Subject: Left hand for our service robots

Hello,

We build humanoid robots for a regional power utility, which buys by tender. The robots work in its indoor stores and switch rooms, turning handles, carrying tools and picking up small parts. We need a five-finger left hand with its arm adapter, 1,000 a year.

Each finger must move on its own. The thumb must meet the index finger in a pinch, close round a handle and swing clear. We need 10 N at each fingertip pad and 15 N at the thumb's. Any digit must close within one second. If power fails, the grip must stay as it is.

The arm ends in a tool flange to ISO 9409-1-31.5-4-M5, and only a centring pilot may reach behind its face. From its face to the longest fingertip we allow 285 mm. The palm may be 90 mm wide, thumb apart, so that it passes between cabinet handles. Hand and adapter together may weigh 700 g.

Supply is 24 V, at most 48 W, with RS485. The arm's leads plug into the adapter's side: a two-pin power plug, 7.6 x 5.2 mm, and a two-pin signal plug, 5 x 3.2 mm. Our test benches use a five-pin GX12 socket on the back of the wrist.

The rooms are dry, with some dust and air up to 40 °C. Handles may be oily. The tender asks that a failed finger, with its drive, can be changed on site with hand tools.

This is a premium product: performance in this size comes before price, but the tender is still scored on cost. You are a precision machining shop with some moulding. Your bench builds each hand by hand, and a thousand hands a year must pay for any mould, so keep the tools simple.

Regards,
Robot hardware purchasing

**Design reasoning**

**What the forces ask for**

The hard case is 10 N on a finger's pad, 10 mm short of the end. Everything that makes this force must fit between the arm's flange and the fingers, and must hold it with no current. The thumb needs two motions of its own, so the smallest set is six drives: one for each finger and two for the thumb.

Twelve drives, one for each joint, would give more grips. The first finger segment is only 32 mm between joints, though, and even my shortest actuator is 46 mm from bearing to eye. Links therefore couple the outer joints to the inner ones.

**A screw in the palm, not a gearmotor in the knuckle**

At an open finger, 10 N on the pad, 68 mm out, is 0.7 Nm at the knuckle, and about 1 Nm for a drive that also curls the end segment. An 8 mm gearmotor of 32:1 gives 1.7 mNm/A x 32 x 0.81 x 1.4 A = 62 mNm. A knuckle drive would need another 16:1 inside a finger 15 mm wide, and a brake.

A lead screw gives the force and the holding together. I use a rolled No. 4-40 thread with 0.635 mm lead. Its lead angle is under 5°, so it locks itself when greased. At 0.265 mNm per newton, 62 mNm gives about 230 N at the rod; the driver's 1.6 A limit gives 265 N. The motor turns 45,000 rpm free, so the rod runs at 14.8 mm/s.

The fingers' drives press with up to 255 N, which takes 1.5 A; the thumb's stay at 1.4 A. Both currents are for one second at most. The motor's lasting torque of 0.7 mNm gives only 68 N, so the drive grips, switches off and leaves the screw to hold. A load cell behind each actuator ends the grip.

**Finger: one rod, two joints**

The rod pushes a crank of 7.3 mm radius. Its 9.9 mm stroke turns the knuckle by 85°, and a crossed link from a fixed pin curls the end segment. The pad moves 17 times as far as the rod when open, 13.5 times half shut and 18 times in the fist. With a fifth lost in the pivots, 255 N gives 12, 15.1 and 11.3 N.

All four fingers share one tip, 45.5 mm long from the middle joint. On a middle finger 3.2 mm longer the pad would move 19.5 times as far as the rod in the fist, where 255 N would give 10.5 N, with almost nothing to spare, and its tip would need two more moulds. The little finger has room for the same tip: in the fist its pad stands 27 mm in front of the knuckle's axis, where the palm pad reaches 18 mm.

The crank only pushes the first segment shut; a spring brings it back. A finger that is knocked closed therefore folds, and loads the screw only through that spring. A push on the open finger lands on two horns of the knuckle seat, because the rod can go back 0.2 mm further than the finger. The price is that a finger opens only with its spring's force.

**Four drives side by side, two folded**

The finger actuators lie in fanned bays behind a palm plate, each 10.8 mm wide. They are 73 mm from rear bearing to eye when retracted. That is too long for the thumb, whose base segment is 56 mm between joints. Across the heel of the palm it would put the rear bearing 56 mm from the middle, where the palm's half width is 36 mm.

For the thumb I fold the motor beside the screw through three module 0.4 gears of 18, 17 and 18 teeth. That shortens the unit to 46 mm and costs 8 % of the force, leaving 210 N at 1.4 A. One unit lies across the palm and swings the thumb through 75°; the other rides in the thumb's base and bends it by 35°.

**Thumb structure**

The thumb's carrier turns on a hardened 3 mm post in two lined bushes. The rotation rod acts on a 7.7 mm crank, so at the driver's limit it gives up to 240 N x 7.7 mm = 1.8 Nm. That moment passes sideways through the base pivot, so the pivots are hardened 3 mm pins, solid where they bend. The base segment's frame is two plates joined at both ends, with actuator and link between them, milled from 7075-T6.

**Palm frame and adapter**

One milled 7075-T6 plate, 5.4 mm thick with ribs and a gusseted foot, carries the finger seats, rear bearings, thumb and controller. Four fingertips pushed back with 10 N each, at most 194 mm above its foot, make no more than 7.8 Nm. If the two front M3 screws took it all at 12.4 mm from the foot's back edge, each would carry 310 N, or 62 MPa.

The adapter is a turned foot and sleeve, 48 mm across and 38 mm high. The foot has the flange's 20 mm pilot, four bolt holes and dowel hole. Five radial screws join the two, one out of step so that the sleeve fits one way only. A 38 mm spigot, a key pin and four radial M3 screws carry the hand.

**How the pieces are made**

- *Milled aluminium:* frame, seats, end cores, thumb parts and actuator cases. At this volume their bearing seats justify machining. The in-line motor housings are cut from an extruded section.
- *Investment-cast A356-T6:* first finger segments and the thumb's middle segment. They are hollow from end to end, with cores drawn from both ends; pivot holes and drive faces are machined afterwards.
- *Moulded PC-ABS:* palm and wrist shells with 1.4 mm walls, thumb covers with 1.2 mm, and fingertip shells. Parting planes and draft keep the tools simple.
- *Nitrile rubber:* the pads of fingers, thumb and palm, because handles may be oily.
- *Steel:* rolled lead screws, cut links, and headed and ground pivots. The rod with its nut is one piece of phosphor bronze.

Motors with gearboxes, thrust and spherical bearings, load cells, position strips, connectors and standard screws are bought.

**Power, heat and leads**

Two converters step 24 V down to 8 V, each for three actuators. At the full 8 V, the fingers' four motors at 1.5 A and the thumb's two at 1.4 A would take 70 W together, and at their 1.6 A limit 6 x 1.6² x 3.2 ohm = 49 W in the windings alone. The controller therefore lets no more than three drives start or press at a time: 3 x 8 V x 1.6 A = 38 W, or 44 W with losses. The price is that a full grip takes longer. Two silicone pads pass the board's heat into the palm frame.

Each actuator has its own driver and one four-core lead. No wires enter the fingers. The thumb's bend lead is clamped on both sides of the thumb's rotation joint, with 32 mm between the clamps where 15 mm would reach.

**Assembly and changing a finger**

Each finger is built complete with its actuator, then fixed to the frame by two seat screws and one retainer screw. The thumb goes on after the shells are closed. To change a finger, the mechanic takes off the thumb and shells, unplugs one lead and undoes those three screws. A new drive's load cell needs calibrating, which can't be done on site, so spare fingers leave our bench calibrated, with the values stored in their own drivers.

**Check against the brief**

- *Fingertip 10 N:* met by calculation. The fist is the hardest place, and there the load cells end the grip at 255 x 0.8 / 18 = 11.3 N. Pivot losses are to be tested, and so is whether the screws reach 255 N under the driver's 1.6 A limit.
- *Thumb 15 N:* met by calculation. The pad moves at most 10.2 times as far as the rod, so with a fifth lost in the pivots 210 N gives 16 N. That loss is to be tested; if the force falls short, the cut-off must rise from 210 N towards the driver's 240 N.
- *Closing in one second:* met by calculation, 9.9 / 14.8 = 0.67 s at free speed for the fingers, and 0.87 s even with 100 N on the rod; the thumb's strokes are shorter.
- *Grip kept without power:* met: the screw's lead angle is 4.8°, and the friction in my 0.265 mNm per newton holds up to about 7°; under vibration to be tested.
- *Separate fingers:* met, one drive each. *Thumb clear:* met, turned out to 15° from the palm's plane. *Pinch, handle grip:* within the drives' ranges; where the pads touch, and on what handles, is to be worked out.
- *Length 285 mm:* met, 253 mm. *Palm 90 mm:* met, 79 mm.
- *Mass 700 g:* 630 g is specified but not shown; the pieces' masses must be added up, then the hand weighed.
- *48 W:* 44 W estimated, with three drives at their limit. The losses in that figure, and what the other three draw while they run free, are to be measured against the 4 W left. If it isn't enough, only two drives may press at once.
- *Arm flange:* met, 31.5 mm bolt circle and only the pilot behind the face. *Arm plugs:* met, 7.6 x 5.2 and 5 x 3.2 mm. *GX12 socket, RS485:* met, five pins, two for RS485.
- *40 °C air:* to be tested; how long a drive must rest between presses at 1.5 A, against 0.4 A lasting, is still to be worked out. *Dust:* to be tested; the knuckles are open, and need seals if grit gets in.
- *Oily handles:* the nitrile stands the oil; grip on an oily handle is to be tested.
- *Finger change with hand tools:* met with a calibrated spare, though the thumb must come off first.
- *1,000 a year, built by hand with simple tools:* bench time to be tested. The shared fingertip needs two moulds, one for the shell and one for the cap, where three lengths would need six.
- *Cost:* not costed; pieces, moulds and bench hours are to be priced before the tender.

Weak spots that stay open: a half-closed finger has no stop against being pushed open, so 590 N / 13.5 = 44 N at the pad reaches the thrust bearing's static rating, and about 33 N does in the fist. It needs a stronger bearing or a limit agreed with the buyer, whom I haven't asked yet. The thumb's pivots have 0.03 mm of play and no preload, so its tip repeats best when it arrives from one side. The index actuator swings past the back cover with only a few tenths of a millimetre to spare, which a sum of the tolerances and the first hands must confirm.

design.py (build123d, millimetres) builds the pieces and their assembly, and ends with product, the parts list, where each made piece names the folder of its shop programs. Its other words: bodies: what moves as one, the first standing still; joins: how the copies of a body hold; joints: a tree, each at 0 in the pose drawn; stops: copies that meet at the end of a range; loops: pins that close a linkage; couples: gears, screws, belts and cables; followers: pushed along until they touch; springs: their two ends; cables: drawn only; order: each copy with the way it comes from, and how far; show: about six seconds of the product at work; stands: false if it is held, hung or bolted down; mounted: what a wall, door or bench holds; part_of: the larger machine; yearly: how many are made in a year; spec: the ratings, loads, sizes and flows of such a product; drives: what moves each axis; tools: tool points with their payload. Part 1 of 4:

FILE: design.py
"""Five-finger linkage-driven left hand with six linear servo actuators, on its arm adapter."""

import math
from bisect import bisect
from functools import cache
from itertools import accumulate

from build123d import *


CUT, KEEP = Mode.SUBTRACT, Mode.INTERSECT
PITCH = {1.4: 0.3, 1.6: 0.35, 2: 0.4, 2.5: 0.45, 3: 0.5}  # ISO metric coarse
PIN, PIN_HOLE = 2, 2.03  # m6 dowels that locate, and the holes in which they are bonded
PIVOT_PIN, PIN_SEAT, PIN_EYE = 2.015, 2, 2.04  # s6 dowels are pressed into the H7 seats of a fork's cheeks, and pass freely through the eye that runs on them
SHOULDER, STUD, STUD_NECK, STUD_KEY = 1.99, 1.6, (1.2, 0.4), 0.9  # shoulder screws: ground shank, thread, its relief, hexagon socket
LEAD_IN, BOND = 0.3, 0.05  # BOND: play of a seat that takes epoxy
FORK, CAST_PLAY = 2.2, 0.2  # slot for a rod eye or a finger link; play on each side of what moves in a casting

# Arm adapter; z from the arm's flange
ADAPTER_D, ADAPTER_H, FOOT_H = 48, 38, 13
FOOT_BORE, FOOT_FLOOR, SPIGOT_LOW, SLEEVE_BORE, NECK_BORE = 43, 2.5, 8, 38, 30
FOOT_SCREW_Z, FOOT_SCREW_ANGLES = 10.1, (-162, -90, -18, 60, 126)  # the fourth is out of step, so that the sleeve fits one way only
# The foot fits a tool flange ISO 9409-1-31.5-4-M5: four screws from inside, a 20 g6 pilot and a 5 H7 hole for the arm's dowel
ARM_CIRCLE, ARM_HOLE, ARM_DOWEL, ARM_PILOT, ARM_PILOT_H, ARM_CABLE_HOLE = 31.5, 5.5, 5, 20, 2.5, 12
POWER_PLUG, POWER_PLUG_ANGLE, POWER_PLUG_Z = (7.6, 5.2), -122, 5.1
BUS_PLUG, BUS_PLUG_ANGLE, BUS_PLUG_Z = (5, 3.2), -36, 4.6
SCREW_RECESS, PLUG_RECESS, PLUG_RECESS_Z, RECESS_DEPTH = (7.2, 4.8), (6, 2.2), 9.4, 0.5  # oblong, round the second screw and over the power plug

# Flange; from here on, heights h count from its face
RING_D, RING_H = 49.3, 7.5
MOUNT_D, MOUNT_DEPTH = 38, 7
RING_SCREW_H, RING_SCREW_SEAT, RING_SCREW_WELL, RING_SCREW_ANGLES = 3.7, 21, 6, (0, 90, 180, 270)
DECK_D, DECK_H, FRAME_FOOT = 43.5, 11.5, 10.5
FLANGE_SCREWS, FLANGE_THREAD = [(x, y) for y in (1.4, -8) for x in (-9, 9)], 7.5
KEY_PIN_AT, KEY_PIN_L, KEY_PIN_SEAT = (12, 12), 6, 3.5  # a dowel in the adapter's spigot clocks the hand
LOOM_AT, LOOM_D, LOOM_PLUG = (0, 11), 10, 8  # the adapter's loom unplugs under the flange

# Shells: h, half width, back, palm side, fullness of the palm side, fullness of the back
SHELL_WALL, SEAM_H, SEAM_GAP, SEAM_GROOVE = 1.4, 52.5, 0.1, 0.3  # the seam runs on round the palm shell as a groove
HAND_ROWS = [(7.5, 25.2, -25, 25.2, 2, 2), (10, 26.1, -24.7, 26, 2, 2), (15, 26.4, -22, 26, 2, 2.2), (22, 26, -18.2, 25, 2, 2.6),
             (30, 25, -16.3, 23.2, 2.1, 3), (38, 24.4, -15.3, 22, 2.4, 3.4), (43, 25.6, -15, 22, 3, 3.7), (47.5, 29.4, -15, 22.6, 3.9, 4.1),
             (52.5, 33.6, -15, 23.3, 5, 4.7), (58, 35.4, -15, 23.5, 6.4, 5.4), (70, 36.6, -15, 23.5, 6.4, 5.5), (84, 37.5, -15, 20.5, 6, 5.5),
             (98, 38.3, -15, 15.8, 6, 5.5), (110, 38.9, -14.9, 14, 6, 5.5), (120, 39.3, -14.6, 13.6, 6, 5.5), (128, 38.7, -13.8, 13.2, 6, 5.7),
             (137, 37.6, -11.7, 13, 6, 6)]
PALM_TOP, CREST, VALLEY = 127.8, -1.8, -4.2  # the scallops count from their knuckles
END_TEETH = ((36, 37.4), 2.6), ((35.8, 38.2), 4.1)  # sides and height of the palm shell's outer teeth, at their palm end and at the parting
VALLEYS, FINGER_PITCH = {120: 0.35, 128: 1.7, 137: 2.9}, 19.15  # depth of the hollows between the knuckles, by h
COVER_SCREWS = [(36.5, 117), (-36.5, 116), (34.4, 73), (-34.2, 75.5)]
COVER_SCREW_SEAT, COVER_BOSS = -2.7, 4.4
WRIST_SCREWS = [(-6, 39), (6, 39)]
SOCKET_H, SOCKET_FACE, SOCKET_BOSS, SOCKET_PANEL, SOCKET_BLEND = 24, -22.4, 18, 2.4, 4
SCOOP_AT, SCOOP = (34, 34.5, 72), (26, 40)  # the dish in which the thumb swings
THUMB_WINDOW = [(10, 47, 2), (28.6, 47, 2), (34.6, 56, 2), (35.1, 67, 2), (29.5, 75, 2), (10, 75, 2)]
PALM_PAD, GROOVE_DEPTH, GROOVE_W, GROOVES = 1.7, 0.7, 1.3, 8
PAD_EDGE = [(-33, 54.5, 7), (-1, 54.5, 8), (4.5, 76, 30), (15, 99, 14), (36.6, 101, 2.5), (37.4, 124.5, 2), (-37.8, 124.5, 2), (-35.8, 72, 60)]

# Palm frame
FRAME_BACK, FRAME_FACE, FRAME_BOSS, FRAME_RIB, FRAME_HEEL = -1, 4.4, 7.2, -7.5, -11  # y of the plate, its bosses, its ribs and its foot
FOOT_HALF, FOOT_TOP, GUSSET_X, GUSSET_TOP, BEAM_H, RIB_H, RAIL_H = 13, 20.4, 9.5, 40, 45.5, (76, 112), 110.4
FRAME_SIDE = [(FOOT_HALF, FRAME_FOOT), (FOOT_HALF, FOOT_TOP), (17, 41, 8), (31.7, 53.6, 3), (34.3, 68, 20), (36.9, 117, 20), (36.5, 123.4, 1)]
BAY_W, RING_FLOOR, RETAINER_FLOOR, BAY_FLOOR, LEAD_WAY = 11.6, 0.5, 1.6, 3.2, 4.4
BAY_RELIEF = (1.1, 0.4)  # radius and depth with which a bay's corners run out behind its retainer
LEAD_WAY_ENDS = {"index": 33, "middle": 26, "ring": 26, "little": 26}  # from the actuator's rear bearing
BOARD_AT, BOARD_SIZE, BOARD_T = (-5, 95), (54, 30), 1.2
# Gap pads carry the heat of the converters and of the inlets' diodes into a land on the frame: x and h of their middles, and their sizes
HEAT_PADS = {"Converter thermal pad": ((-13, 101.5), (24, 16)), "Diode thermal pad": ((-7, 90), (36, 6))}
HEAT_LAND, HEAT_PAD_T, HEAT_GAP = (-25, 12, 86), 0.5, 0.4  # sides and lower end of the land, which runs up to the finger seats' rail
BOARD_SCREWS, BOARD_POSTS = [(-29.4, 105.5), (18.6, 105.5), (1.6, 95.4)], [(-30.4, 84), (-14.6, 82.3), (18, 84)]
# Sockets on the controller: x and h of the mouth, and the way that it faces
SOCKETS = {"index": (22, 98.4, (1, 0)), "middle": (17.8, 80, (0, -1)), "ring": (-2.2, 80, (0, -1)), "little": (-23.8, 80, (0, -1)),
           "rotation": (-28, 88.5, (0, -1)), "bend": (22, 90.5, (1, 0))}
INLETS, INLET_PITCH = {"socket": (-13, 80), "adapter": (7.8, 80)}, 1.5  # of the two supply and bus looms; no actuator's plug fits them
BUSH_AT, BUSH_D = (0, 26.5), 10

# Linear servo actuator; z counts along its rod from the centre of its rear bearing
CASE_W, CASE_LOW, CASE_HIGH, FOLDED_HIGH, CASE_R = 10.8, -5.4, 7.8, 19.4, 2
NOSE_W, NOSE_LOW, NOSE_HIGH = 8.4, -4.4, 6.4
CAP_BACK_R, NOSE_BACK_R = 4, 2  # the corners of a front cap and of its nose that swing toward the back cover as the finger closes
SENSOR_Z, CASE_Z, MOTOR_Z, JOINT_Z, NOSE_Z, FRONT_Z = 2.5, 9.2, 36.7, 40.6, 55.5, 66.5
FOLD_SHIFT = 27  # the folded unit's screw, bearings and rod lie this much further back
SCREW_D, SCREW_LEAD = 2.845, 0.635  # No. 4-40 UNC, rolled: it passes through a bearing's 3 mm bore, and its lead angle of under 5 degrees locks itself
SCREW_Z, SCREW_SQUARE, COLLAR_D, COLLAR_T = 37.4, 2, 5, 0.8
SCREW_BUSH, SCREW_BEARING = (3, 4, 2), (3, 8, 3.5)  # a thrust ball bearing F3-8M on each side of the collar: 590 N static, 990 N dynamic
SHAFT_WASHER, CLOSE_FIT, BEARING_PILOT, HUB_D = 1.1, 0.03, 1, 4.2  # the front bearing stands out of its housing, into a seat in the cap
THRUST_SHIM = (4, 8, 0.2)  # chosen for each actuator from 0.05 to 0.4 in steps of 0.02, to leave its screw 0.01 to 0.03 of end play
ROD_D, ROD_L, ROD_HEAD, ROD_SQUARE, STROKE, NUT_L, NUT_ENGAGED = 5, 23.2, 2, 6, 10, 17.4, 16.5  # ten turns of thread still bear at full stroke
OVER_TRAVEL = 0.2  # a finger's rod can go back this much further than the open finger, so that the seat's stop takes a push and not the rod
EYE_R, EYE_W, EYE_BLADE = 2.1, 2, 4.2
MOTOR_D, MOTOR_L, MOTOR_Y = 8, 25, 14
RAIL_VOLTS, MOTOR_LIMIT = 8, 1.6  # the driver limits the motor to that many amperes
GEAR_MODULE, GEAR_TEETH, IDLER_TEETH, GEAR_W, GEAR_ROOM, GEAR_PILOT = 0.4, 18, 17, 2.2, 0.2, 0.5
RIB_Z, RIB_PITCH, RIBS, RIB_GAP, RIB_DEPTH = 20, 1.9, 6, 0.9, 0.3
TIE_SCREWS, TIE_HEAD_Z, SHORT_TIE_L, SENSOR_SCREW_L = [(3.8, -3.7), (-4, 3.55)], 4.4, 22, 8  # from behind, through the load cell
FRONT_TIES, FRONT_TIE_Z, TIE_L, TIE_THREAD = [(side * 4, 3.55) for side in (1, -1)], 62.6, 25, 3.8  # from the front, through an in-line unit's cap and screw housing
CAP_PINS, CAP_PIN_L, CAP_PIN_SEATS = [(side * 2.7, 5.9) for side in (1, -1)], 6, (4, 2.5)  # two dowels set that cap to its housing; their holes' depths in housing and cap
PIN_PILOT = 1.9  # the drill that goes before their reamer
DRIVER_SIZE, DRIVER_T, DRIVER_Y, DRIVER_Z, FOLDED_DRIVER, OUTLET_Z = (7, 24), 0.8, 6.8, 28.4, (9.2, 26.1), 14.5
SWIVEL_D, SWIVEL_W, SWIVEL_BALL, SWIVEL_BORE = 12, 3, 8, 4  # ISO 12240-1 GE4
SWIVEL_SHOULDER, RETAINER_R, RETAINER_BACK = 7.8, 7, -2.5
TAB_W, TAB_T, TAB_SCREW, TAB_END = 6.1, 3.4, -6.3, -8.6  # a retainer's foot lies between the two posts that take its thrust
WING_SCREW, WING_SIZE, WING_KEY = (10, 2.35), (4, 3.2, 4.4), (7, 1)  # a wing's screw (y, z); its width, thickness and end; the key's length and depth
LEAD_D, RIBBON_T, WIRE_D, LOOM_WIRE = 2.3, 0.9, 0.5, 1.1
STRIP_WIRE, SENSOR_WIRE, SOCKET_WIRE, LEAD_PLUG = (0, 5.3), (4.2, 4.2), (-3.9, 10.5), (-3.9, 0.5, 11.7, 17.7)
OUTLET_D, OUTLET_L, OUTLET_IN, STRIP_NOTCH, WIRE_GROOVE = 3, 2.2, 0.8, 2.2, 1.6
BUSH_Z = SCREW_Z + GEAR_W + GEAR_ROOM
BEARING_Z = BUSH_Z + SCREW_BUSH[2]
COLLAR_Z = BEARING_Z + THRUST_SHIM[2] + SCREW_BEARING[2]
ROD_Z = COLLAR_Z + COLLAR_T + SCREW_BEARING[2]
CAP_Z, WAY_END = ROD_Z - BEARING_PILOT, ROD_Z + ROD_HEAD + OVER_TRAVEL + STROKE
GEAR_Z, FOLDED_MOTOR_Z, FOLDED_CAP_Z, FOLDED_FRONT_Z = (z - FOLD_SHIFT for z in (SCREW_Z, BUSH_Z, CAP_Z, FRONT_Z))
FOLDED_JOINT_Z = FOLDED_MOTOR_Z + GEAR_PILOT
IN_LINE_OPEN, FOLDED_SHUT = ROD_Z + ROD_L + OVER_TRAVEL, ROD_Z + ROD_L - FOLD_SHIFT  # from the rear bearing to the eye

# Fingers: x and h of the knuckle, fan toward the thumb
FINGERS = {"index": (28.7, 136.5, 2), "middle": (9.6, 137.1, 0), "ring": (-9.6, 136.9, -3), "little": (-28.7, 135.7, -6)}
END_L = 45.5  # from the middle joint to the tip; one fingertip serves all four fingers, as each length would need two moulds
KNUCKLE_RANGE = 85
MIDDLE_JOINT = (2.6, 32)  # (y, z) from the knuckle
SEAT_PIN, CORE_PIN = (3.8, -3.8), (-3.6, -3.6)  # ends of the crossed link, from knuckle and middle joint
CRANK_R, CRANK_ANGLE, CRANK_W, DRIVE_FACE = 7.3, 220, 5, -2.4  # a fingertip's pad moves 17 times as far as its rod when open, 13.5 half shut, 18 in the fist
NOSE_TIP, FORK_TILT = (-9.1, 0.4), 20  # y and radius of the crank's nose; the fork's floor slants round the rod's eye, and leaves the nose its full width
HORN_END, HORN_T, HORN_GAP = -8.6, 1.6, 5.6  # the seat's cheeks run back as two horns, on which the open finger stops
SPRING_PIN, SPRING_HOOK, LINK_EAR_HOLE = (-2.9, 4.3), (-3.9, 26), 1.2
CRANK_HUB, CRANK_NOTCH = 2.3, (0, 3.5)  # the spring's coils pass over the hub and into this notch when a finger is folded by hand
SPRING_D, SPRING_WIRE, SPRING_COILS, SPRING_FREE, SPRING_LOOP = 4, 0.5, 25, 13, 2.4  # lengths are without the hooks
SWIVEL_Y = -5.4
SEAT_W, SEAT_TAIL, SEAT_SCREWS, FRAME_TOP = 9, (5.6, 11, -25), (-16, -21.5), -12.5
SEAT_ROOT, SEAT_REBATE = 2.4, (2, 0.6)  # radius at the tail's root; width and depth of the rebate that clears the palm shell's side
CORE_W, TANG_W, TANG = 6.8, 5, [(-6.4, 4.4), (1.4, 4.4), (1.2, 16, 1), (-4.8, 16, 1)]
TUNNEL, TUNNEL_STEP = (7.2, -7.4, 5), 1.6  # width, back and palm side of the first segment's hollow; this far from its back it is as narrow as the horns' gap
FINGER_PAD, FINGER_RIB, RIB_W, PAD_RIBS, TIP_DOME = 0.9, 0.35, 0.8, (14, 17, 20), 5.5
# z, back, palm side, half width
FIRST_ROWS = [(-8, -7, 6.6, 6.6), (-4, -9.2, 7, 6.8), (0, -10.3, 7.2, 7), (5, -10.7, 7.4, 7.3), (13, -10.6, 7.4, 7.4), (22, -10.3, 7.3, 7.4),
              (28, -10, 7.1, 7.2), (32, -9.4, 7.1, 6.8), (37.5, -7.8, 7.1, 6.1)]
END_ROWS = [(2, -10.3, 4.3, 6), (8, -9.6, 4.8, 6), (16, -8.3, 5.2, 5.95), (24, -6.8, 5.1, 5.85), (30, -5.3, 6.4, 5.75), (35, -3.7, 7.7, 5.55), (40, -1.8, 8.2, 5.2)]
KNUCKLE_HEAD, MIDDLE_HEAD, PIVOT_HEAD_D, END_SCREW_D = 6.9, 6.4, 3.4, 3  # x of the pivot screws' heads; the size of these, and of those at their far ends
PIVOT_D, PIVOT_SHANK, PIVOT_THREAD, KNUCKLE_BUSH = 2.5, 2.47, 3.8, (2.5, 3.5, 2)

# Thumb. Carrier: x out from the base pivot, z up. Each segment: x along it, z toward its gripping side
POST, BASE_OUT, BASE_H = (20.5, 17.5), 11.3, 60
THUMB_TURN, BASE_BEND, MIDDLE_BEND, TIP_BEND = 29, 42, -6, 3
TURN_RANGE, BEND_RANGE = (-14, 61), (-4, 31)  # turned right out, the thumb closes on the palm's edge at a bend of 25
BASE_L, MIDDLE_L = 56, 22.7
CARRIER_PIN, LINK_PIVOT, THUMB_EYE = (-5, 7.7), (-2.7, -6.5), (-2.5, -11.7)
TIP_ANCHOR, TIP_PIN = (1, 3.9), (-3.8, -4.9)
TURN_CRANK, TURN_CRANK_ANGLE, TURN_CRANK_Z, TURN_H = 7.7, -135, (-0.6, 2.8), 65.5
CARRIER_Z, CARRIER_Y, CARRIER_SLOT, HUB_R, HUB_BOSS = (-8.3, 10), (-4.2, 5.4), 4.8, 2.7, 0.2
POST_D, POST_L, POST_HEAD, POST_SHIM, POST_PLAY = 3, 25, (5, 0.8), (3, 6, 0.1), 0.04  # the shim is chosen to leave that end play
POST_BUSH, POST_FLANGE = (3.03, 4.5, 3), (7, 0.75)  # lined plain bushes bear the slow rocking: 350 N on the upper one is 47 MPa of the 140 allowed
BRACKET_SCREWS = [(17.9, 55.5), (17.9, 66.5)]
BEND_SWIVEL_Z, FLOOR_Y, FLOOR_RIB, LUG_W, LINK_T, LINK_Y = -7.3, (-7.65, -5.55), -8.15, 8.2, 1.5, 5.5
CHEEK_Y = (7.1, 8.1)  # the frame's second plate lies outside the base link, so that the link pulls between the two
BULKHEAD, CROSS_WALL, WINDOW_R = (6.8, 8.1, 10.9), 40.8, 1.55  # front, underside and top of the wall that spans the load cell; the rear of the one before the actuator
TIP_FORK = LINK_T + 0.3  # slots for the tip link, in the frame and in the core
CARRIER_SHANK, LINK_ROOM = 4.6, 1.7  # of the carrier's two shoulder screws
THUMB_HEAD, TIP_HEAD, SLEEVE_HEAD_D, SLEEVE_KEY = 9.05, 7.35, 3.9, 1.5  # y of the thumb pivots' heads; their size and hexagon socket
SLEEVE_D, SLEEVE_EYE, SLEEVE_SHANK, SLEEVE_THREAD = 3, 3.02, 2.99, 3.7  # seat, running eye and ground shank; the thread ends short of where a pivot is bent
SLEEVE_L, TIP_SLEEVE_L = (2 * head - 0.9 for head in (THUMB_HEAD, TIP_HEAD))
CLAMP_W, CLAMP_T, CLAMP_ENDS, CLAMP_GROOVE = 3.4, 2, (-1.7, 5.6), (1.3, 4.7, 0.8)  # of the bend lead's two clamps, from their screws; the groove squeezes the lead by 0.1
CARRIER_CLAMP, CARRIER_CLAMP_TURN, CLAMP_LAND, BRACKET_CLAMP = (-6.2, -4.8), 35, -10.1, (23.3, 53.2)  # x and z of their screws; the carrier's flat runs back to the land
THUMB_WALL, THUMB_PAD, PAD_SEAM = 1.2, 0.9, 0.02  # the pad is parted on the covers' seam
THUMB_GATES, GATE_W, GATE_RELIEF = {1: 22, -1: 34}, 3, 0.6  # x of each cover's gate, on its rim under the pad; the other cover's rim is sunk there for the vestige
THUMB_TIES, THUMB_SCREW = [(-0.1, -12.4), (48, -16.4)], (49.8, 6.2)
THUMB_TIE_SEAT, THUMB_SCREW_HEAD = 6.4, 7.2
TIE_SPACER = (1.4, 2.3, 9)  # tapped right through for a screw from each cover; it also lines the covers up
# x, outer side, gripping side, half width
BASE_ROWS = [(-4.2, -14.9, 10.6, 9.2), (7, -16.7, 12.8, 9.5), (15, -17.6, 14, 9.6), (30, -18.4, 13.5, 9.6), (40, -18.7, 12.7, 9.6),
             (47, -18.9, 11.6, 9.6), (56, -18.6, 8.4, 9.5), (64.5, -17.1, 5, 9.1)]
MIDDLE_ROWS = [(-7.5, -14.4, 4.8, 8.7), (-3, -15.5, 6.3, 9.2), (3, -15.2, 7, 9.3), (11, -13.5, 6.5, 8.9), (19, -11.2, 5.5, 8.1), (27.5, -8.5, 4.6, 7.2)]
TIP_ROWS = [(0, -9.8, 5, 7.6), (5, -8.7, 5.5, 7.6), (10, -7.3, 6.4, 7.5), (14.5, -5.8, 6.9, 7.3), (25.5, -4, 6.8, 6.8)]
THUMB_TANG, SKIRT_Y = [(4.3, -4, 0), (17, 0.8, 1.7)], (5.8, 7)
SKIRTS = {1: [(-1, -7.5), (-1, -13.2), (-7, -13.2, 5), (-10.6, -8.6, 1)], -1: [(-1, -5.6), (-1, -13.2), (-7, -13.2, 5), (-12.2, -6.9, 1)]}
SKIRT_BOX = (-13, -13.3, -2.5)  # rear, lower and upper bound of both


# ---------------------------------------------------------------- plane geometry and sketches

def turned(point, angle, about=(0, 0)):
    """The point, given from `about`, turned counter-clockwise."""
    c, s = math.cos(math.radians(angle)), math.sin(math.radians(angle))
    return about[0] + point[0] * c - point[1] * s, about[1] + point[0] * s + point[1] * c


def heading(a, b):
    return math.degrees(math.atan2(b[1] - a[1], b[0] - a[0]))


def on_x(x=0):
    """Sketch plane (y, z); it extrudes toward +x."""
    return Plane.YZ.offset(x)


def on_y(y=0):
    """Sketch plane (x, z); it extrudes toward -y."""
    return Plane.XZ.offset(-y)


def on_z(z=0):
    return Plane.XY.offset(z)


def joined(corners):
    """A face from corners that are (point,) or (start, middle, end) of an arc."""
    edges = []
    for this, following in zip(corners, corners[1:] + corners[:1]):
        if len(this) == 3:
            edges.append(Edge.make_three_point_arc(*this))
        if math.dist(this[-1], following[0]) > 1e-6:
            edges.append(Edge.make_line(this[-1], following[0]))
    return Face(Wire(edges))


def outline(*points):
    """A polygon through (x, y) or (x, y, corner radius)."""
    points = list(points)
    if sum(a[0] * b[1] - a[1] * b[0] for a, b in zip(points, points[1:] + points[:1])) < 0:
        points.reverse()
    corners = []
    for before, p, after in zip(points[-1:] + points, points, points[1:] + points[:1]):
        if len(p) < 3 or not p[2]:
            corners.append((tuple(p[:2]),))
            continue
        come = heading(before, p)
        turn = (heading(p, after) - come + 180) % 360 - 180
        r, leg = math.copysign(p[2], turn), p[2] * math.tan(math.radians(abs(turn) / 2))
        centre = turned((-leg, r), come, p)
        corners.append(tuple(turned((0, -r), come + turn * k / 2, centre) for k in range(3)))
    return joined(corners)


def belt(*circles):
    """The outline of a belt laid counter-clockwise round circles (x, y, r); it runs behind those with a negative r."""
    circles = list(circles)
    ways = [heading(a, b) - math.degrees(math.asin((b[2] - a[2]) / math.dist(a[:2], b[:2]))) for a, b in zip(circles, circles[1:] + circles[:1])]
    corners = []
    for c, come, go in zip(circles, ways[-1:] + ways, ways):
        turn = (go - come) % 360 if c[2] > 0 else -((come - go) % 360)
        corners.append(tuple(turned((0, -c[2]), come + turn * k / 2, c) for k in range(3)) if c[2] else (tuple(c[:2]),))
    return joined(corners)


def rect(x0, x1, y0, y1, r=0):
    return outline((x0, y0, r), (x1, y0, r), (x1, y1, r), (x0, y1, r))


def disc(d, at=(0, 0)):
    return Face(Wire([Edge.make_circle(d / 2, Plane((at[0], at[1], 0)))]))


def hexagon(across):
    return outline(*(turned((0, across / math.sqrt(3)), 60 * k) for k in range(6)))


def lathe(*points):
    """A half section (r, z), to revolve about z."""
    return Plane.XZ * outline(*points)


def hole(at, way, d, depth, sink=0, then=None, point=False, sunk=1):
    """A hole from `at` along `way`. sink: diameter of its 90 degree mouth, which may lie `sunk` under the skin; then: (d, depth) of a narrower part; point: it ends in a drill's point."""
    mouth = [(0, -sunk), (sink / 2, -sunk), (sink / 2, 0), (d / 2, (sink - d) / 2)] if sink else [(0, 0), (d / 2, 0)]
    last = then or (d, depth)
    steps = [(d / 2, depth), *([(last[0] / 2, depth), (last[0] / 2, last[1])] if then else []), (0, last[1] + point * last[0] * 0.3)]
    return Solid.revolve(Plane(at, z_dir=way) * lathe(*mouth, *steps), 360, Axis(at, way))


def tapped(at, way, d, depth):
    """A blind thread, drilled three pitches deeper."""
    return hole(at, way, d, depth, then=(d - PITCH[d], depth + 3 * PITCH[d]), point=True)


def spheroid(at, radius, half_height):
    """An ellipse revolved about z, with its seam turned away from the hand."""
    arc = Edge.make_ellipse(radius, half_height, Plane(at, x_dir=(0, math.copysign(1, at[1]), 0), z_dir=(math.copysign(1, at[1]), 0, 0)), -90, 90)
    return Solid.revolve(Face(Wire([arc, Edge.make_line(arc @ 1, arc @ 0)])), 360, Axis(at, (0, 0, 1)))


def taper(plane, low, high, length):
    """A drafted prism from the sketch `low` on the plane to the sketch `high`."""
    return Solid.make_loft([(plane * low).outer_wire(), (plane.offset(length) * high).outer_wire()], ruled=True)


# ---------------------------------------------------------------- sculpted bodies

SPANS, DRAFT = 14, math.tan(math.radians(1.5))


def half_section(x, y0, y1, high, fullness, valley=None):
    """Half a superellipse across X, from y1 over the height `high` to y0; it leans in from its widest line by the draft.
    valley: depth of the hollows that lie between the fingers."""
    y, half, lean, spans = (y0 + y1) / 2, (y1 - y0) / 2, DRAFT * abs(high), SPANS if valley is None else 36
    turns = [k * math.pi / 400 for k in range(401)]
    rise = [abs(math.sin(t)) ** (2 / fullness) if 0 < k < 400 else 0 for k, t in enumerate(turns)]
    fine = [Vector(x, y + (half - lean * r) * math.copysign(abs(math.cos(t)) ** (2 / fullness), math.cos(t)), high * r) for t, r in zip(turns, rise)]
    if valley:
        fine = [p - Vector(0, 0, valley * r * math.copysign(math.cos(math.pi * p.Y / FINGER_PITCH) ** 2, high) * (abs(p.Y) < 1.5 * FINGER_PITCH)) for p, r in zip(fine, rise)]
    run = [0, *accumulate((b - a).length for a, b in zip(fine, fine[1:]))]
    spots = [(bisect(run, s := run[-1] * k / spans) - 1, s) for k in range(1, spans)]
    points = [fine[0], *(fine[i] + (fine[i + 1] - fine[i]) * ((s - run[i]) / (run[i + 1] - run[i])) for i, s in spots), fine[-1]]
    ways = [Vector(0, -lean, way * high).normalized() * (run[-1] / spans) for way in (1, -1)]
    return Edge.make_spline(points, ways, parameters=list(range(spans + 1)), scale=False)


def rounded_end(row, depth, dome):
    """Rows that close an end over `depth`, as a dome or flat with that edge radius."""
    x, y0, y1, z0, z1, *fullness = row
    y, rows = (y0 + y1) / 2, []
    for f in (0.15, 0.3, 0.45, 0.6, 0.75, 0.87, 0.95, 1):
        k, edge = (f, 0) if dome else (1, abs(depth) * (1 - f))
        rows.append((x + depth * (1 - math.sqrt(1 - f * f)), y + (y0 - y) * k + edge, y + (y1 - y) * k - edge, z0 * k + edge, z1 * k - edge, *fullness))
    return rows


def even(rows, count):
    """Rows at even steps, on curves that pass through the given ones and never overshoot them."""
    steps = [math.hypot(b[0] - a[0], max(abs(v - u) for u, v in zip(a[1:5], b[1:5]))) for a, b in zip(rows, rows[1:])]
    rates = [[(v - u) / h for u, v in zip(a, b)] for a, b, h in zip(rows, rows[1:], steps)]
    slopes = [rates[0], *([2 * p * q / (p + q) if p * q > 0 else 0 for p, q in zip(a, b)] for a, b in zip(rates, rates[1:])), rates[-1]]
    out = []
    for i in range(count):
        s, k = i * sum(steps) / (count - 1), 0
        while k < len(steps) - 1 and s > steps[k]:
            s, k = s - steps[k], k + 1
        t, h = s / steps[k], steps[k]
        out.append([(1 + 2 * t) * (1 - t) ** 2 * a + t * (1 - t) ** 2 * h * p + t * t * (3 - 2 * t) * b + t * t * (t - 1) * h * q
                    for a, b, p, q in zip(rows[k], rows[k + 1], slopes[k], slopes[k + 1])])
    return out


def sculpted(rows, plane, count, inset=0, start=None, end=None):
    """A smooth solid along the plane's X through rows (x, y0, y1, z0, z1, fullness above, fullness below[, valley]), `inset` under that skin.
    start, end: (depth, is it a dome) closes that end."""
    near = [(rows[max(k - 1, 0)], rows[min(k + 1, len(rows) - 1)]) for k in range(len(rows))]
    rows = [(r[0], *(r[i] + inset * math.hypot(1, (b[i] - a[i]) / (b[0] - a[0])) * (1 if i % 2 else -1) for i in range(1, 5)), *r[5:]) for r, (a, b) in zip(rows, near)]
    for way, how in ((1, start), (-1, end)):
        first, *rest = rows[::way]
        first = (first[0] + way * (inset if how else -abs(inset) / 2), *first[1:])
        rows = ((rounded_end(first, way * max(how[0] - inset, 1), how[1]) if how else [first]) + rest)[::way]
    return Solid.make_loft([plane * Wire([half_section(x, y0, y1, z1, above), half_section(x, y0, y1, z0, below, *valley)])
                            for x, y0, y1, z0, z1, above, below, *valley in even(rows, count)])


def digit_rows(rows, fullness):
    return [(x, low, high, -half, half, fullness, fullness) for x, low, high, half in rows]


ALONG_HAND = Plane((0, 0, 0), x_dir=(0, 0, 1), z_dir=(0, 1, 0))
ALONG_FINGER = Plane((0, 0, 0), x_dir=(0, 0, 1), z_dir=(-1, 0, 0))


@cache
def hand_skin(inset=0, top=None):
    """Wrist and palm; with `top`, closed at that height as the palm shell is."""
    rows = [(h, -half, half, back, palm, *fullness) for h, half, back, palm, *fullness in HAND_ROWS]
    if top:
        return sculpted([*rows[:-2], (top, *rows[-2][1:])], ALONG_HAND, 44, inset, end=(3, False))
    return sculpted(rows, ALONG_HAND, 44, inset)


@cache
def back_skin(inset=0):
    """The hand from under the seam upward, with the hollows between its knuckles."""
    rows = [(h, -half, half, back, palm, *fullness, VALLEYS.get(h, 0)) for h, half, back, palm, *fullness in HAND_ROWS if h > SEAM_H - 10]
    return sculpted(rows, ALONG_HAND, 30, inset)


@cache
def first_skin(inset=0):
    return sculpted(digit_rows(FIRST_ROWS, 3.2), ALONG_FINGER, 12, inset)


@cache
def end_skin(inset=0):
    *rows, last = END_ROWS
    return sculpted(digit_rows([*rows, (END_L, *last[1:])], 2.7), ALONG_FINGER, 30, inset, end=(TIP_DOME, True))


def between(rows, x):
    a, b = next((a, b) for a, b in zip(rows, rows[1:]) if a[0] <= x <= b[0])
    return [u + (v - u) * (x - a[0]) / (b[0] - a[0]) for u, v in zip(a[1:], b[1:])]


@cache
def base_skin(inset=0):
    return sculpted(digit_rows(BASE_ROWS, 3.6), Plane.XZ, 36, inset, start=(4.5, False))


@cache
def middle_skin(inset=0):
    return sculpted(digit_rows(MIDDLE_ROWS, 3), Plane.XZ, 10, inset)


@cache
def tip_skin(inset=0):
    return sculpted(digit_rows(TIP_ROWS, 2.7), Plane.XZ, 22, inset, end=(6.5, True))


def ribs(proud_skin, plane, places, half=3.7):
    """Arched grip ribs across the plane's x, at places along its y: what they take in of a body that stands a little proud of the skin."""
    arches = [joined([((-half, y - 1.1), (0, y), (half, y - 1.1)), ((half, y - 1.1 + RIB_W), (0, y + RIB_W), (-half, y - 1.1 + RIB_W))]) for y in places]
    return (Compound([Solid.extrude(plane * arch, plane.z_dir * 12) for arch in arches]) & proud_skin).solids()


def finger_face(y):
    """Looks out of a finger's palm side, with y along the finger."""
    return Plane((0, y, 0), x_dir=(-1, 0, 0), z_dir=(0, 1, 0))


def thumb_face(z):
    """Looks out of a thumb segment's gripping side, with y along the segment."""
    return Plane((0, 0, z), x_dir=(0, -1, 0), z_dir=(0, 0, 1))


# ---------------------------------------------------------------- linkage points that follow from the sizes

CRANK_PIN = turned((CRANK_R, 0), CRANK_ANGLE)
LINK_END = turned(CORE_PIN, 0, MIDDLE_JOINT)
SWIVEL = (SWIVEL_Y, CRANK_PIN[1] - math.sqrt(IN_LINE_OPEN ** 2 - (CRANK_PIN[0] - SWIVEL_Y) ** 2))
FINGER_STROKE = math.dist(SWIVEL, turned(CRANK_PIN, -KNUCKLE_RANGE)) - IN_LINE_OPEN

KNUCKLE = (BASE_L, 0)  # the thumb's middle joint, on its base segment
BASE_LINK_ENDS = turned(CARRIER_PIN, -BASE_BEND), turned(LINK_PIVOT, MIDDLE_BEND, KNUCKLE)
TIP_LINK_ENDS = turned(TIP_ANCHOR, 0, KNUCKLE), turned(turned(TIP_PIN, TIP_BEND, (MIDDLE_L, 0)), MIDDLE_BEND, KNUCKLE)
BEND_EYE, BEND_OUT = turned(THUMB_EYE, MIDDLE_BEND, KNUCKLE), 1.2
BEND_SWIVEL = (BEND_EYE[0] - math.sqrt((FOLDED_SHUT + BEND_OUT) ** 2 - (BEND_EYE[1] - BEND_SWIVEL_Z) ** 2), BEND_SWIVEL_Z)
BEND_TILT = heading(BEND_SWIVEL, BEND_EYE)

TURN_PIN = turned((TURN_CRANK, 0), TURN_CRANK_ANGLE, (-BASE_OUT, 0))  # on the carrier
TURN_EYE, TURN_EYE_OPEN, TURN_EYE_SHUT = (turned((TURN_CRANK, 0), TURN_CRANK_ANGLE + THUMB_TURN + a, POST) for a in (0, *TURN_RANGE))
TURN_SWIVEL = (TURN_EYE_OPEN[0] - FOLDED_SHUT, FRAME_FACE + RETAINER_R)
TURN_OUT = math.dist(TURN_SWIVEL, TURN_EYE) - FOLDED_SHUT


def on_finger(name, x, z):
    """(x, h) on the hand of a point that is given from a finger's knuckle."""
    at_x, at_h, fan = FINGERS[name]
    return turned((x, z), -fan, (at_x, at_h))


def finger_strip(name, width, z0, z1, r=0):
    return outline(*((*on_finger(name, side * width / 2, z), r) for side, z in ((-1, z0), (1, z0), (1, z1), (-1, z1))))


# ---------------------------------------------------------------- shells and pad

SEAM_DRAFT = 0.012
GAPS = [(a[0] + b[0]) / 2 for a, b in zip(list(FINGERS.values()), list(FINGERS.values())[1:])]  # x between two fingers


def back_band(low, high):
    """The room behind the parting between two heights; its ends are drafted."""
    lean = 30 * SEAM_DRAFT
    return on_x(-50) * outline((0, low + lean), (0, high - lean), (-30, high), (-30, low))


def socket_boss(inset=0):
    """A flared boss about y, `inset` under its skin."""
    top, face = SOCKET_BOSS / 2 - inset * 0.3, inset and SOCKET_PANEL
    half = outline((0, face), (top, face, 0.4 if inset else 1), (top + 1.5, face + 4.4, 4), (top + 6.5, face + 9.5), (0, face + 9.5))
    return Solid.revolve(Plane((0, SOCKET_FACE, SOCKET_H), x_dir=(0, 0, -1), z_dir=(1, 0, 0)) * half, 360, Axis((0, 0, SOCKET_H), (0, 1, 0)))


@cache
def wrist_skin(inset=0):
    """The hand with the socket's boss blended into it."""
    with BuildPart() as part:
        add(hand_skin(inset))
        add(socket_boss(inset))
        fillet(part.edges(Select.NEW), SOCKET_BLEND + inset)
    return part.part


def cone_y(at, y0, y1, d0, d1):
    """A drafted round boss or hole along y."""
    return Solid.make_cone(d0 / 2, d1 / 2, abs(y1 - y0), Plane((at[0], y0, at[1]), z_dir=(0, y1 - y0, 0)))


def scallops():
    """All that lies above the back cover's wavy edge."""
    order = sorted(FINGERS.values())
    edge = [(-45, PALM_TOP), (order[0][0] - 9.3, PALM_TOP + 0.4, 3)]
    for (x, h, *_), following in zip(order, order[1:] + [None]):
        edge += [(x - 4.5, h + CREST, 5), (x + 4.5, h + CREST, 5)]
        if following:
            edge.append(((x + following[0]) / 2, (h + following[1]) / 2 + VALLEY - 0.6, 4))
    edge += [(order[-1][0] + 9.3, PALM_TOP + 0.4, 3), (45, PALM_TOP)]
    return on_y(1) * outline(*edge, (45, 150), (-45, 150))


@cache
def make_back_cover():
    with BuildPart() as room:
        add(back_skin(SHELL_WALL))
        add([cone_y(at, FRAME_BACK, -16, COVER_BOSS, COVER_BOSS + 0.3) for at in COVER_SCREWS], mode=CUT)
    with BuildPart() as part:
        add(back_skin())
        extrude(back_band(SEAM_H - 0.15 + SEAM_GAP, 150), 100, mode=KEEP)
        extrude(scallops(), 20, dir=(0, -1, SEAM_DRAFT), mode=CUT)
        add(room.part, mode=CUT)
        for at in COVER_SCREWS:
            add([cone_y(at, COVER_SCREW_SEAT, -16, 2.7, 2.95), hole((at[0], 0.5, at[1]), (0, -1, 0), 1.55, 4)], mode=CUT)
    return part.part


@cache
def make_wrist_cover():
    with BuildPart() as room:
        add(wrist_skin(SHELL_WALL))
        add([cone_y(at, FRAME_BACK, -18, 4.4, 4.8) for at in WRIST_SCREWS], mode=CUT)
    with BuildPart() as part:
        add(wrist_skin())
        extrude(back_band(RING_H + 0.05, SEAM_H - 0.15), 100, mode=KEEP)
        add(room.part, mode=CUT)
        add(hole((0, SOCKET_FACE - 1, SOCKET_H), (0, 1, 0), 12.2, 4), mode=CUT)  # panel hole of a GX12 socket
        add([cone_y(at, FRAME_BACK, FRAME_BACK - 12, 1.85, 1.6) for at in WRIST_SCREWS], mode=CUT)
    return part.part


def palm_band(top):
    """The room in front of the parting, from the flange up to `top`; its ends are drafted."""
    lean = 30 * SEAM_DRAFT
    return on_x(-50) * outline((0, RING_H + 0.05 + lean), (30, RING_H + 0.05), (30, top - 0.02 - lean), (0, top - 0.02))


def thumb_window():
    low = [(x + math.copysign(0.4, 22 - x), h + math.copysign(0.4, 61 - h), r) for x, h, r in THUMB_WINDOW]
    return taper(on_y(26), outline(*THUMB_WINDOW), outline(*low), 21)


def finger_notches():
    """Gaps in the palm shell's top wall, open toward the back, for the four seats."""
    return [taper(on_y(9.4), finger_strip(n, 13.6, FRAME_TOP + 0.6, 0), finger_strip(n, 14, FRAME_TOP + 0.3, 0), 10.4) for n in FINGERS]


@cache
def make_palm_shell():
    with BuildPart() as room:
        add(hand_skin(SHELL_WALL, PALM_TOP))
        add(spheroid(SCOOP_AT, SCOOP[0] + SHELL_WALL, SCOOP[1] + SHELL_WALL), mode=CUT)
        extrude(on_x(-50) * outline((-1, 0), (30, 0), (30, PALM_TOP - SHELL_WALL - 0.4), (-1, PALM_TOP - SHELL_WALL - 0.02)), 100, mode=KEEP)
        add([cone_y(at, FRAME_FACE, 26, 3.6, 4.1) for at in COVER_SCREWS], mode=CUT)
    with BuildPart() as seam:
        extrude(on_z(SEAM_H - SEAM_GROOVE / 2) * rect(-40, 40, -1, 30), SEAM_GROOVE)
        add(hand_skin(SEAM_GROOVE, PALM_TOP), mode=CUT)
    with BuildPart() as part:
        add(hand_skin(0, PALM_TOP))
        add(spheroid(SCOOP_AT, *SCOOP), mode=CUT)
        extrude(palm_band(PALM_TOP), 100, mode=KEEP)
        for x in GAPS:  # teeth between the knuckles
            add(taper(on_y(9.6), rect(x - 1.1, x + 1.1, PALM_TOP - 1, PALM_TOP + 2.6, 0.8), rect(x - 1.5, x + 1.5, PALM_TOP - 1, PALM_TOP + 4.1, 0.8), 9.6))
        for side in (1, -1):  # and beside the outer two
            front, back = (rect(*sorted(side * x for x in ends), PALM_TOP - 3.5, PALM_TOP + high, 0.6) for ends, high in END_TEETH)
            add(taper(on_y(9.6), front, back, 9.6))
        add(room.part, mode=CUT)
        add([thumb_window(), *finger_notches(), seam.part], mode=CUT)
        add([cone_y(at, FRAME_FACE, FRAME_FACE + 3.45, 1.15, 1.05) for at in COVER_SCREWS], mode=CUT)
    return part.part


def palm_groove(k):
    """One of the grooves that fan out from under the index finger toward the little finger's edge of the palm."""
    f = k / (GROOVES - 1)
    line = [(-40, 111.5 - 40 * f), (-22, 112 - 40 * f), (-6, 116 - 30 * f), (12, 120.5 - 20.5 * f), (32, 121 - 16.5 * f)]
    low, high = (Edge.make_spline([Vector(x, h + side * GROOVE_W / 2) for x, h in line]) for side in (-1, 1))
    return Face(Wire([low, Edge.make_line(low @ 1, high @ 1), high.reversed(), Edge.make_line(high @ 0, low @ 0)]))


@cache
def make_palm_pad():
    with BuildPart() as grooves:
        for k in range(GROOVES):
            extrude(on_y(30) * palm_groove(k), 22, dir=(0, -1, 0))
        add(hand_skin(GROOVE_DEPTH - PALM_PAD, PALM_TOP), mode=CUT)
    with BuildPart() as part:
        extrude(on_y(30) * outline(*PAD_EDGE), 25)
        add(hand_skin(-PALM_PAD, PALM_TOP), mode=KEEP)
        add(hand_skin(0, PALM_TOP), mode=CUT)
        add(grooves.part, mode=CUT)
    return part.part


# ---------------------------------------------------------------- finger segments

def first_pad_zone():
    """Where rubber wraps the first segment: a slanted band that leaves a white panel on the back."""
    band = outline((-13, -1.9), (-9, -0.9, 6), (-2.5, 4.9, 6), (9, 10.6), (9, 23.4), (1.5, 25, 8), (-6, 30.2, 8), (-13, 33.8))
    deep, high = (outline((-3.4 - more, 4, 2 + 0.7 * more), (3.4 + more, 4, 2 + 0.7 * more), (1.2 + more, 28, 1 + more), (-1.2 - more, 28, 1 + more)) for more in (0, 6))
    return Solid.extrude(on_x(-10) * band, (20, 0, 0)) - taper(on_y(-3), deep, high, 9) - first_skin(FINGER_PAD)


def first_segment_room(stock=0):
    """The hollow of the first segment, as its two cores: from the knuckle and from the middle joint. stock: what is cast on the face that meets crank and horns."""
    (width, back, palm), face = TUNNEL, DRIVE_FACE - stock
    fork = outline((-14, -14), (12, -14), (12, 7.3), (-0.5, 7.3), (-3.4, 1.5), (-3.4, DRIVE_FACE + 2), (-5.4 - stock, face), (-14, face))
    tunnel = outline((back + TUNNEL_STEP, -14), (palm + 0.7, -14), (palm + 0.7, 7.3), (palm, 9.3), (palm, 26), (back + TUNNEL_STEP, 26))
    fork, *tunnels = (Solid.extrude(on_x(-w / 2) * side, (w, 0, 0)) for w, side in ((SEAT_W + 2 * CAST_PLAY, fork), (width, tunnel), (HORN_GAP, rect(back, 0, -14, 26))))
    return fork + tunnels, Solid.extrude(on_z(26) * rect(-width / 2, width / 2, back, 12), (0, 0, 20))


@cache
def first_segment_blank(stock=0):
    y, z = MIDDLE_JOINT
    with BuildPart() as part:
        add(first_skin())
        extrude(on_x(-10) * belt((0, 0, 6.8), (9, 6, 0), (9, 26, 0), (y, z, 3.9), (-1.5, 36.8, -2), (-12, 34, 0), (-12, -2, 0)), 20, mode=KEEP)
        add(first_pad_zone(), mode=CUT)
        add(first_segment_room(stock), mode=CUT)
    return part.part


@cache
def make_first_segment():
    with BuildPart() as part:
        add(first_segment_blank())
        for at, head in (((0, 0), KNUCKLE_HEAD), (MIDDLE_JOINT, MIDDLE_HEAD)):
            add([hole((side * head, *at), (-side, 0, 0), PIVOT_D, head, sink=sink) for side, sink in ((1, PIVOT_HEAD_D), (-1, END_SCREW_D))], mode=CUT)
    return part.part


@cache
def finger_pad_skin():
    with BuildPart() as part:
        add(first_skin())
        add(ribs(first_skin(-FINGER_RIB), finger_face(2), PAD_RIBS, 4.2))
    return part.part


@cache
def make_finger_pad():
    with BuildPart() as part:
        add(finger_pad_skin())
        add(first_pad_zone(), mode=KEEP)
    return part.part


def end_plug():
    """The tapering stem of an end shell, on which the rubber cap is sleeved."""
    top = END_L - 9
    back = between(END_ROWS, top)[0]
    return taper(on_z(5), rect(-4.9, 4.9, -8.5, 3.5, 4), rect(-3.8, 3.8, back + 1.5, 3.1, 2), top - 5)

def cap_zone():
    """Where rubber covers an end segment: the whole tip, and the palm side down to a rim above the joint."""
    top = 0.625 * END_L
    back = between(END_ROWS, top)[0]
    zone = outline((12, 6.4), (1, 6.9, 4), (-3.4, 10, 5), (back + 4.2, top - 2.4, 4), (-13, top + 1.8), (-13, END_L + 3), (12, END_L + 3))
    return Solid.extrude(on_x() * zone, (10, -0.2, -0.2)) + Solid.extrude(on_x() * zone, (-10, -0.2, -0.2)) - end_plug()


def end_shell_foot():
    """What lies under the shell's end face, with the lip that covers the joint."""
    return Solid.extrude(on_x(-8) * outline((-13, -30), (9, -30), (9, TANG[0][1]), (-7.2, TANG[0][1]), (-13, 0.9)), (16, 0, 0))


def end_shell_room():
    """The socket for the core's tang, and the hollow above it."""
    (y0, z0), (y1, _), (y2, z1, _), (y3, *_) = TANG
    half, top = TANG_W / 2 + 0.03, END_L - 12
    socket = taper(on_z(z0 - 3), rect(-half - 0.15, half + 0.15, y0 - 0.5, y1 + 0.1), rect(-half, half, y3 - 0.03, y2 + 0.03), z1 - z0 + 3.1)
    return socket + taper(on_z(z1), rect(-2.2, 2.2, y3 + 0.3, y2 - 0.1, 0.5), rect(-1.6, 1.6, between(END_ROWS, top)[0] + 3, y2 - 0.4, 0.5), top - z1)


@cache
def make_end_shell():
    with BuildPart() as part:
        add(end_skin())
        add(cap_zone(), mode=CUT)
        add(end_shell_foot(), mode=CUT)
        add(end_shell_room(), mode=CUT)
    return part.part


@cache
def make_tip_cap():
    places = [9.5 + 3 * k for k in range(3)] + [END_L - 7 - 3 * k for k in range(4)]
    with BuildPart() as part:
        add(end_skin())
        add(ribs(end_skin(-FINGER_RIB), finger_face(2), places, 3.3))
        add(cap_zone(), mode=KEEP)
    return part.part


# ---------------------------------------------------------------- thumb covers and segments

def thumb_cover_outline(side):
    """A cover from the side, drafted: a cheek round the base pivot, and a notch and a horn round the middle segment."""
    def edge(lean):
        heel = BASE_ROWS[0][0] + 0.02 + lean
        return outline((heel, -22), (63.4 - lean, -22), (63.4 - lean, -14.5, 0.6), (56, -17.2, 15), (49.4, -14.7, 1.5), (47, -7.6, 8), (49.6, -0.5, 8), (52.2, 4.6, 4),
                       (55 - lean, 7.4, 0.5), (55 - lean, 17), (13 + lean, 17), (9.4 + lean, 3.9, 4), (-3, 4.4, 3), (heel, 2.4))

    return taper(on_y(), edge(0), edge(0.2), -side * 12)


def carrier_way(side):
    return taper(on_y(-side), rect(-9, -2.2, -3.95, 6), rect(-9, -2.4, -3.8, 6), -side * 6.8)


def gate_relief(side):
    """In a cover's rim, across from the other's gate."""
    x = THUMB_GATES[-side]
    mouth, floor = (rect(x - half, x + half, 10 + lean, 15 - lean) for half, lean in ((GATE_W / 2 + 1, 0), (GATE_W / 2 + 0.9, 0.1)))
    return taper(on_y(), mouth, floor, -side * GATE_RELIEF)


def thumb_screw_wells(side, over=0):
    """Room for the heads of the screws that hold a cover, with a wall `over` thick round it."""
    wells = [(THUMB_SCREW, THUMB_SCREW_HEAD, 3.1), *((at, THUMB_TIE_SEAT, 2.7) for at in THUMB_TIES)]
    return [cone_y(at, side * (seat - over), side * 11, d + 1.8 * over, d + 1.8 * over + 0.15) for at, seat, d in wells]


@cache
def thumb_cover(side):
    """The half on the palm's side (1) or on the back's (-1)."""
    with BuildPart() as room:
        add(base_skin(THUMB_WALL))
        extrude(on_y(-side) * rect(BASE_ROWS[0][0] + THUMB_WALL, 70, -30, 30), 13, dir=(0.017, side, 0), mode=KEEP)
        add([cone_y(at, 0, side * 11, 4.4, 4.65) for at in THUMB_TIES], mode=CUT)
        add([cone_y((0, 0), side * (abs(CARRIER_Y[side > 0]) + 0.2), side * 11, 5.4, 5.6),
             cone_y(THUMB_SCREW, side * LUG_W / 2, side * 11, 3.5, 3.7)], mode=CUT)
        add(thumb_screw_wells(side, 1), mode=CUT)
    with BuildPart() as part:
        add(base_skin())
        add(thumb_cover_outline(side), mode=KEEP)
        add(room.part, mode=CUT)
        add([carrier_way(side), gate_relief(side), *thumb_screw_wells(side)], mode=CUT)
        inward = (0, -side, 0)
        add([hole((0, side * THUMB_HEAD, 0), inward, SLEEVE_D + 0.1, 6, sink=SLEEVE_HEAD_D),
             hole((THUMB_SCREW[0], side * THUMB_SCREW_HEAD, THUMB_SCREW[1]), inward, 1.7, 5, sink=3, sunk=0.1)], mode=CUT)
        thread_d, d, length = TIE_SPACER
        for at in THUMB_TIES:
            add([cone_y(at, 0, side * length / 2, d + 0.15, d + 0.05), cone_y(at, 0, side * THUMB_TIE_SEAT, thread_d + 0.3, thread_d + 0.15)], mode=CUT)
    return part.part


def make_thumb_back_cover():
    return thumb_cover(-1)


def make_thumb_palm_cover():
    return thumb_cover(1)


@cache
def thumb_pad(side):
    """Each cover carries its own half of the pad, and comes off with it."""
    with BuildPart() as part:
        add(base_skin(-THUMB_PAD))
        add(ribs(base_skin(-THUMB_PAD - FINGER_RIB), thumb_face(8), (27, 30.5, 34, 37.5), 4.8))
        extrude(on_y(side * PAD_SEAM) * outline((15, 18), (14, 3, 4), (43, -0.5, 5), (46, 18)), 12, dir=(0, side, 0), mode=KEEP)
        add(base_skin(), mode=CUT)
    return part.part


def make_thumb_back_pad():
    return thumb_pad(-1)


def make_thumb_palm_pad():
    return thumb_pad(1)


def band_zone():
    zone = outline((5.9, 9), (6.2, 2.5, 4), (7.4, -2, 6), (6.2, -8.5, 5), (12.5, -16.5), (19.8, -13), (20.3, -5.5, 5), (17.9, 0.5, 4), (19.4, 8))
    return Solid.extrude(on_y(12) * zone, (0, -24, 0)) - middle_skin(FINGER_PAD)


def thumb_middle_room():
    """The hollow of the thumb's middle segment, as its two cores: from the base and from the tip."""
    half, (eye_x, eye_z) = LUG_W / 2 + CAST_PLAY, THUMB_EYE
    mouth = outline((-14, -19), (eye_x - 3.4, -19), (eye_x - 3.4, eye_z + 1.2), (eye_x - 1.8, eye_z + 2.9), (16, -8.5), (16, 3.4), (5.6, 4.4), (3.8, 10), (-14, 10))
    eye = outline((-14, eye_z - 2.5), (eye_x + 2.5, eye_z - 2.5, 2.3), (eye_x + 2.5, -8), (-14, -8))
    link = outline((-14, -9.35), (0.2, -9.35, 2.4), (0.2, -4.6, 1), (-5.5, 2), (-14, 2))
    low = Solid.extrude(on_y(half) * mouth, (0, -2 * half, 0)) + Solid.extrude(on_y(EYE_W / 2 + CAST_PLAY) * eye, (0, -EYE_W - 2 * CAST_PLAY, 0))
    top = outline((16, -8.5), (34, -8.5), (34, 9), (20.6, 9), (20.6, 3.4), (16, 3.4))
    return low + Solid.extrude(on_y(half - 1) * link, (0, LINK_Y + LINK_T + CAST_PLAY + 1 - half, 0)), Solid.extrude(on_y(half) * top, (0, -2 * half, 0))


@cache
def thumb_middle_blank():
    flank = outline((-2.9, -17), (22.6, -17), (23, -4.6, 2), (MIDDLE_L + 3.9, -2.4, 3), (MIDDLE_L + 3.9, 2.9, 3.2), (21.3, 4.6, 1), (21, 9), (4.6, 9),
                   (-0.6, 5, 6), (-4.6, 2, 4), (-6.9, -8, 8))
    with BuildPart() as part:
        add(middle_skin())
        extrude(on_y(12) * flank, 24, mode=KEEP)
        for side, skirt in SKIRTS.items():  # they close the gap to the covers as the thumb bends
            extrude(on_y(side * SKIRT_Y[0]) * outline(*skirt), SKIRT_Y[1] - SKIRT_Y[0], dir=(0, side, 0))
        add(band_zone(), mode=CUT)
        add(thumb_middle_room(), mode=CUT)
    return part.part


THUMB_PIVOTS = [((0, 0), THUMB_HEAD), (LINK_PIVOT, THUMB_HEAD), ((MIDDLE_L, 0), TIP_HEAD)]


@cache
def make_thumb_middle():
    with BuildPart() as part:
        add(thumb_middle_blank())
        add([hole((x, side * head, z), (0, -side, 0), SLEEVE_D, head, sink=SLEEVE_HEAD_D) for (x, z), head in THUMB_PIVOTS for side in (1, -1)], mode=CUT)
        add(hole((THUMB_EYE[0], 10, THUMB_EYE[1]), (0, -1, 0), PIN_SEAT, 15.4, point=True), mode=CUT)  # for the rod's pin
    return part.part


@cache
def thumb_band_skin():
    with BuildPart() as part:
        add(middle_skin())
        add(ribs(middle_skin(-FINGER_RIB), thumb_face(2), (8.5, 11.5, 14.5), 4.4))
    return part.part


@cache
def make_thumb_band():
    with BuildPart() as part:
        add(thumb_band_skin())
        add(band_zone(), mode=KEEP)
    return part.part


def thumb_core_outline():
    return belt((0, 0, 3), (*TIP_PIN, 2.1), *THUMB_TANG)


@cache
def make_thumb_tip():
    with BuildPart() as part:
        add(tip_skin())
        add(ribs(tip_skin(-FINGER_RIB), thumb_face(2), (11, 14, 17, 20), 4))
        extrude(on_y(12) * outline((-3, -12), (0.8, -12), (0.8, -4.9, 1), (4.4, -3, 3), (4.4, 3, 3), (2.3, 4.4, 1), (2.3, 9), (-3, 9)), 24, mode=CUT)
        extrude(on_y() * thumb_core_outline(), LUG_W / 2, both=True, mode=CUT)
    return part.part


# ---------------------------------------------------------------- adapter, flange and palm frame

def radial(angle, r, z):
    """A point at that radius, and the way from it toward the axis."""
    return (*turned((r, 0), angle), z), (*turned((-1, 0), angle), 0)


def port(angle, z, r=0):
    """A plane that faces outward from the adapter's foot, with x level."""
    return Plane((*turned((r, 0), angle), z), x_dir=(*turned((0, 1), angle), 0), z_dir=(*turned((1, 0), angle), 0))


def plug_face(size, play=0):
    return rect(-size[0] / 2 - play, size[0] / 2 + play, -size[1] / 2, size[1] / 2 + play, 1.1)


ARM_SCREWS, ARM_DOWEL_AT = [turned((ARM_CIRCLE / 2, 0), 90 * k) for k in range(4)], turned((ARM_CIRCLE / 2, 0), 45)
RECESS_ANGLE, RECESS_FLOOR = FOOT_SCREW_ANGLES[1], ADAPTER_D / 2 - RECESS_DEPTH
FOOT_SCREWS = [(a, RECESS_FLOOR if a == RECESS_ANGLE else ADAPTER_D / 2, FOOT_SCREW_Z) for a in FOOT_SCREW_ANGLES]


def adapter_foot_section():
    r, bore, pilot = ADAPTER_D / 2, FOOT_BORE / 2, ARM_PILOT / 2 - 0.007
    return [(ARM_CABLE_HOLE / 2, -ARM_PILOT_H), (pilot - 0.5, -ARM_PILOT_H), (pilot, 0.5 - ARM_PILOT_H), (pilot, 0), (r - 0.5, 0), (r, 0.5), (r, FOOT_H - LEAD_IN), (r - LEAD_IN, FOOT_H),
            (bore + LEAD_IN, FOOT_H), (bore, FOOT_H - LEAD_IN), (bore, FOOT_FLOOR), (ARM_CABLE_HOLE / 2, FOOT_FLOOR)]
